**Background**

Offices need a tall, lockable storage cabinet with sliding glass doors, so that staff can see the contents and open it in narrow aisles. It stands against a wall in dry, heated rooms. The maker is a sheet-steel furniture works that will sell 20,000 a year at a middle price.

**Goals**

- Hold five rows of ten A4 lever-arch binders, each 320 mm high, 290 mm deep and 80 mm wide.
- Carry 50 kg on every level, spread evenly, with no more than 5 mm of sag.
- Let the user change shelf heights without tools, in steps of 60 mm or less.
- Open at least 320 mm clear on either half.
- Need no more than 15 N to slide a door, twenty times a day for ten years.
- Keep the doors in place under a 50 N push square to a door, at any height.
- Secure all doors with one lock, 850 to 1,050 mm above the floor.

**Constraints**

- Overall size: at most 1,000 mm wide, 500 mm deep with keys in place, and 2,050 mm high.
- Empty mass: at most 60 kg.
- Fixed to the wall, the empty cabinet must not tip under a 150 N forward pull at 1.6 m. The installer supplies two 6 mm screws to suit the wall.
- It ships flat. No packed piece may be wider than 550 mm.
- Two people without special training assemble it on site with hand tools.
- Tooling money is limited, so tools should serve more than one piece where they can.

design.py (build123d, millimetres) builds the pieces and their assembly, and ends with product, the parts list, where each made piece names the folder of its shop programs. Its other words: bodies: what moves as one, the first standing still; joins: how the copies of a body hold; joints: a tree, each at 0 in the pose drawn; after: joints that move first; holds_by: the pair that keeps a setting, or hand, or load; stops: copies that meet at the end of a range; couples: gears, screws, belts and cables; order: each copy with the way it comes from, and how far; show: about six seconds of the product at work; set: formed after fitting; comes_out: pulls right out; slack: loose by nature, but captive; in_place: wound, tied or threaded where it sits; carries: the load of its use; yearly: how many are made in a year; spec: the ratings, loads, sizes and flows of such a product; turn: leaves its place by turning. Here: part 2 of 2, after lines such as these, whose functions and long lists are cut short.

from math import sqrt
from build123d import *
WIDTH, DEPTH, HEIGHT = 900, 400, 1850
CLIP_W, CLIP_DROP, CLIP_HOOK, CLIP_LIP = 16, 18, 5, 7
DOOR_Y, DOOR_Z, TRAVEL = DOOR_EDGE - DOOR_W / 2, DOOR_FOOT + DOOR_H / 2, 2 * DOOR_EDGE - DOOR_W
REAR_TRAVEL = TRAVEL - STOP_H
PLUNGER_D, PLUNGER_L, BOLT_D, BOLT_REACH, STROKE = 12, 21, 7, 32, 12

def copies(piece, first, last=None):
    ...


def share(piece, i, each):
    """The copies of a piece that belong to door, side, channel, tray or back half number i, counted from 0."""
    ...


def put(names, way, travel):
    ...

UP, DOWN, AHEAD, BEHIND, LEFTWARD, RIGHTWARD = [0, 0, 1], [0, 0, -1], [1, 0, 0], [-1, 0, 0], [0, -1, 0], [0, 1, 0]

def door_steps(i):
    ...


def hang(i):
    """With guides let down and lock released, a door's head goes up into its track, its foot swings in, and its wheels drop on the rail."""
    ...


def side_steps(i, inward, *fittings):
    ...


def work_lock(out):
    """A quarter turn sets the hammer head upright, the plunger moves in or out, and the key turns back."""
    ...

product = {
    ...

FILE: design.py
    "order": [
        # All welding, then coating, is done at the works before any screw or buffer goes on; here it stands with each part
        # The body is screwed together lying on its front, squared and tightened, and only then stood up
        {"put": ["Base-1"]}, put(copies("Lower rail", 1, 2), UP, 20), put(copies("Base stiffener", 1, 2), DOWN, 100), put(share("Tray nut", 0, 4), AHEAD, 20),
        {"group": "left side", "steps": side_steps(0, RIGHTWARD, copies("Buffer", 1, 2))}, put(["@left side"], LEFTWARD, 60),
        {"group": "right side", "steps": side_steps(1, LEFTWARD, ["Door stop-1"], ["Buffer-3", "Stop buffer-1"])}, put(["@right side"], RIGHTWARD, 60),
        put(copies("Base screw", 1, 4), RIGHTWARD, 20), put(copies("Base screw", 5, 8), LEFTWARD, 20),
        {"group": "top", "steps": [{"put": ["Top-1"]}, put(copies("Upper track", 1, 2), DOWN, 50), put(share("Tray nut", 1, 4), AHEAD, 20)]},
        put(["@top"], UP, 60),
        *[{"put": copies("Top screw", n, n + 1), "path": [[0, y, 0], [0, 0, -100], [-DEPTH, 0, 0]]} for n, y in ((1, 50), (3, -50))],
        {"group": "back", "steps": [{"put": ["Back-1"]}, put(share("Seam nut", 0, 2), RIGHTWARD, 20),
                                    {"group": "left half", "steps": [{"put": ["Back-2"]}, put(share("Seam nut", 1, 2), LEFTWARD, 20)]},
                                    put(["@left half"], LEFTWARD, 20),
                                    put(copies("Seam screw", 1, 2), RIGHTWARD, 20), put(copies("Seam screw", 3, 4), LEFTWARD, 20)]},
        put(["@back"], BEHIND, 40), put(["Wall bracket-1"], BEHIND, 20), put(copies("Back screw", 1, 8) + copies("Post screw", 1, 6), BEHIND, 20),
        *[{"put": [f"Clip-{4 * k + n}" for k in range(4) for n in pair], "path": [[0, 0, CLIP_HOOK + 1], [0, y, 0]]}
          for pair, y in (((1, 2), 20), ((3, 4), -20))],
        *[step for n in (1, 2, 3, 4) for step in (
            {"group": f"shelf {n}", "steps": [{"put": [f"Shelf-{n}"]}, put([f"Stiffener-{n}"], DOWN, 40)]},
            {"put": [f"@shelf {n}"], "path": [[0, 0, 40], [DEPTH, 0, 0]]})],
        # The doors are hung last, between the posts; then the guides are pushed up and their screws tightened
        # The stop screws are driven after that; here they stand with each door
        {"group": "rear door", "steps": door_steps(1)}, hang(1),
        {"group": "front door", "steps": door_steps(0) + [
            put(["Surround-1"], AHEAD, 20), put(["Lock body-1", "Lock plunger-1"], AHEAD, 50), put(["Lock nut-1"], BEHIND, 40)]}, hang(0),
        {"group": "keys", "steps": [{"put": ["Key-1", "Key head-1"]}, put(["Key-2", "Key head-2"], DOWN, 30), {"put": ["Key ring-1"], "in_place": "opened"}]},
        put(["@keys"], AHEAD, 30),
    ],
    "show": [
        *work_lock(STROKE),
        {"move": {"front door": TRAVEL}, "seconds": 1.1}, {"move": {"front door": 0}, "seconds": 1},
        {"move": {"rear door": REAR_TRAVEL}, "seconds": 1.1}, {"move": {"rear door": 0}, "seconds": 1},
        *work_lock(0),
    ],
    "carries": [{"on": copies("Shelf", 1, 4), "newtons": 4 * 490}, {"on": ["Base-1"], "newtons": 490}],  # 50 kg a level
    "spec": {"size": [None, WIDTH, HEIGHT], "grams": 54000},
}
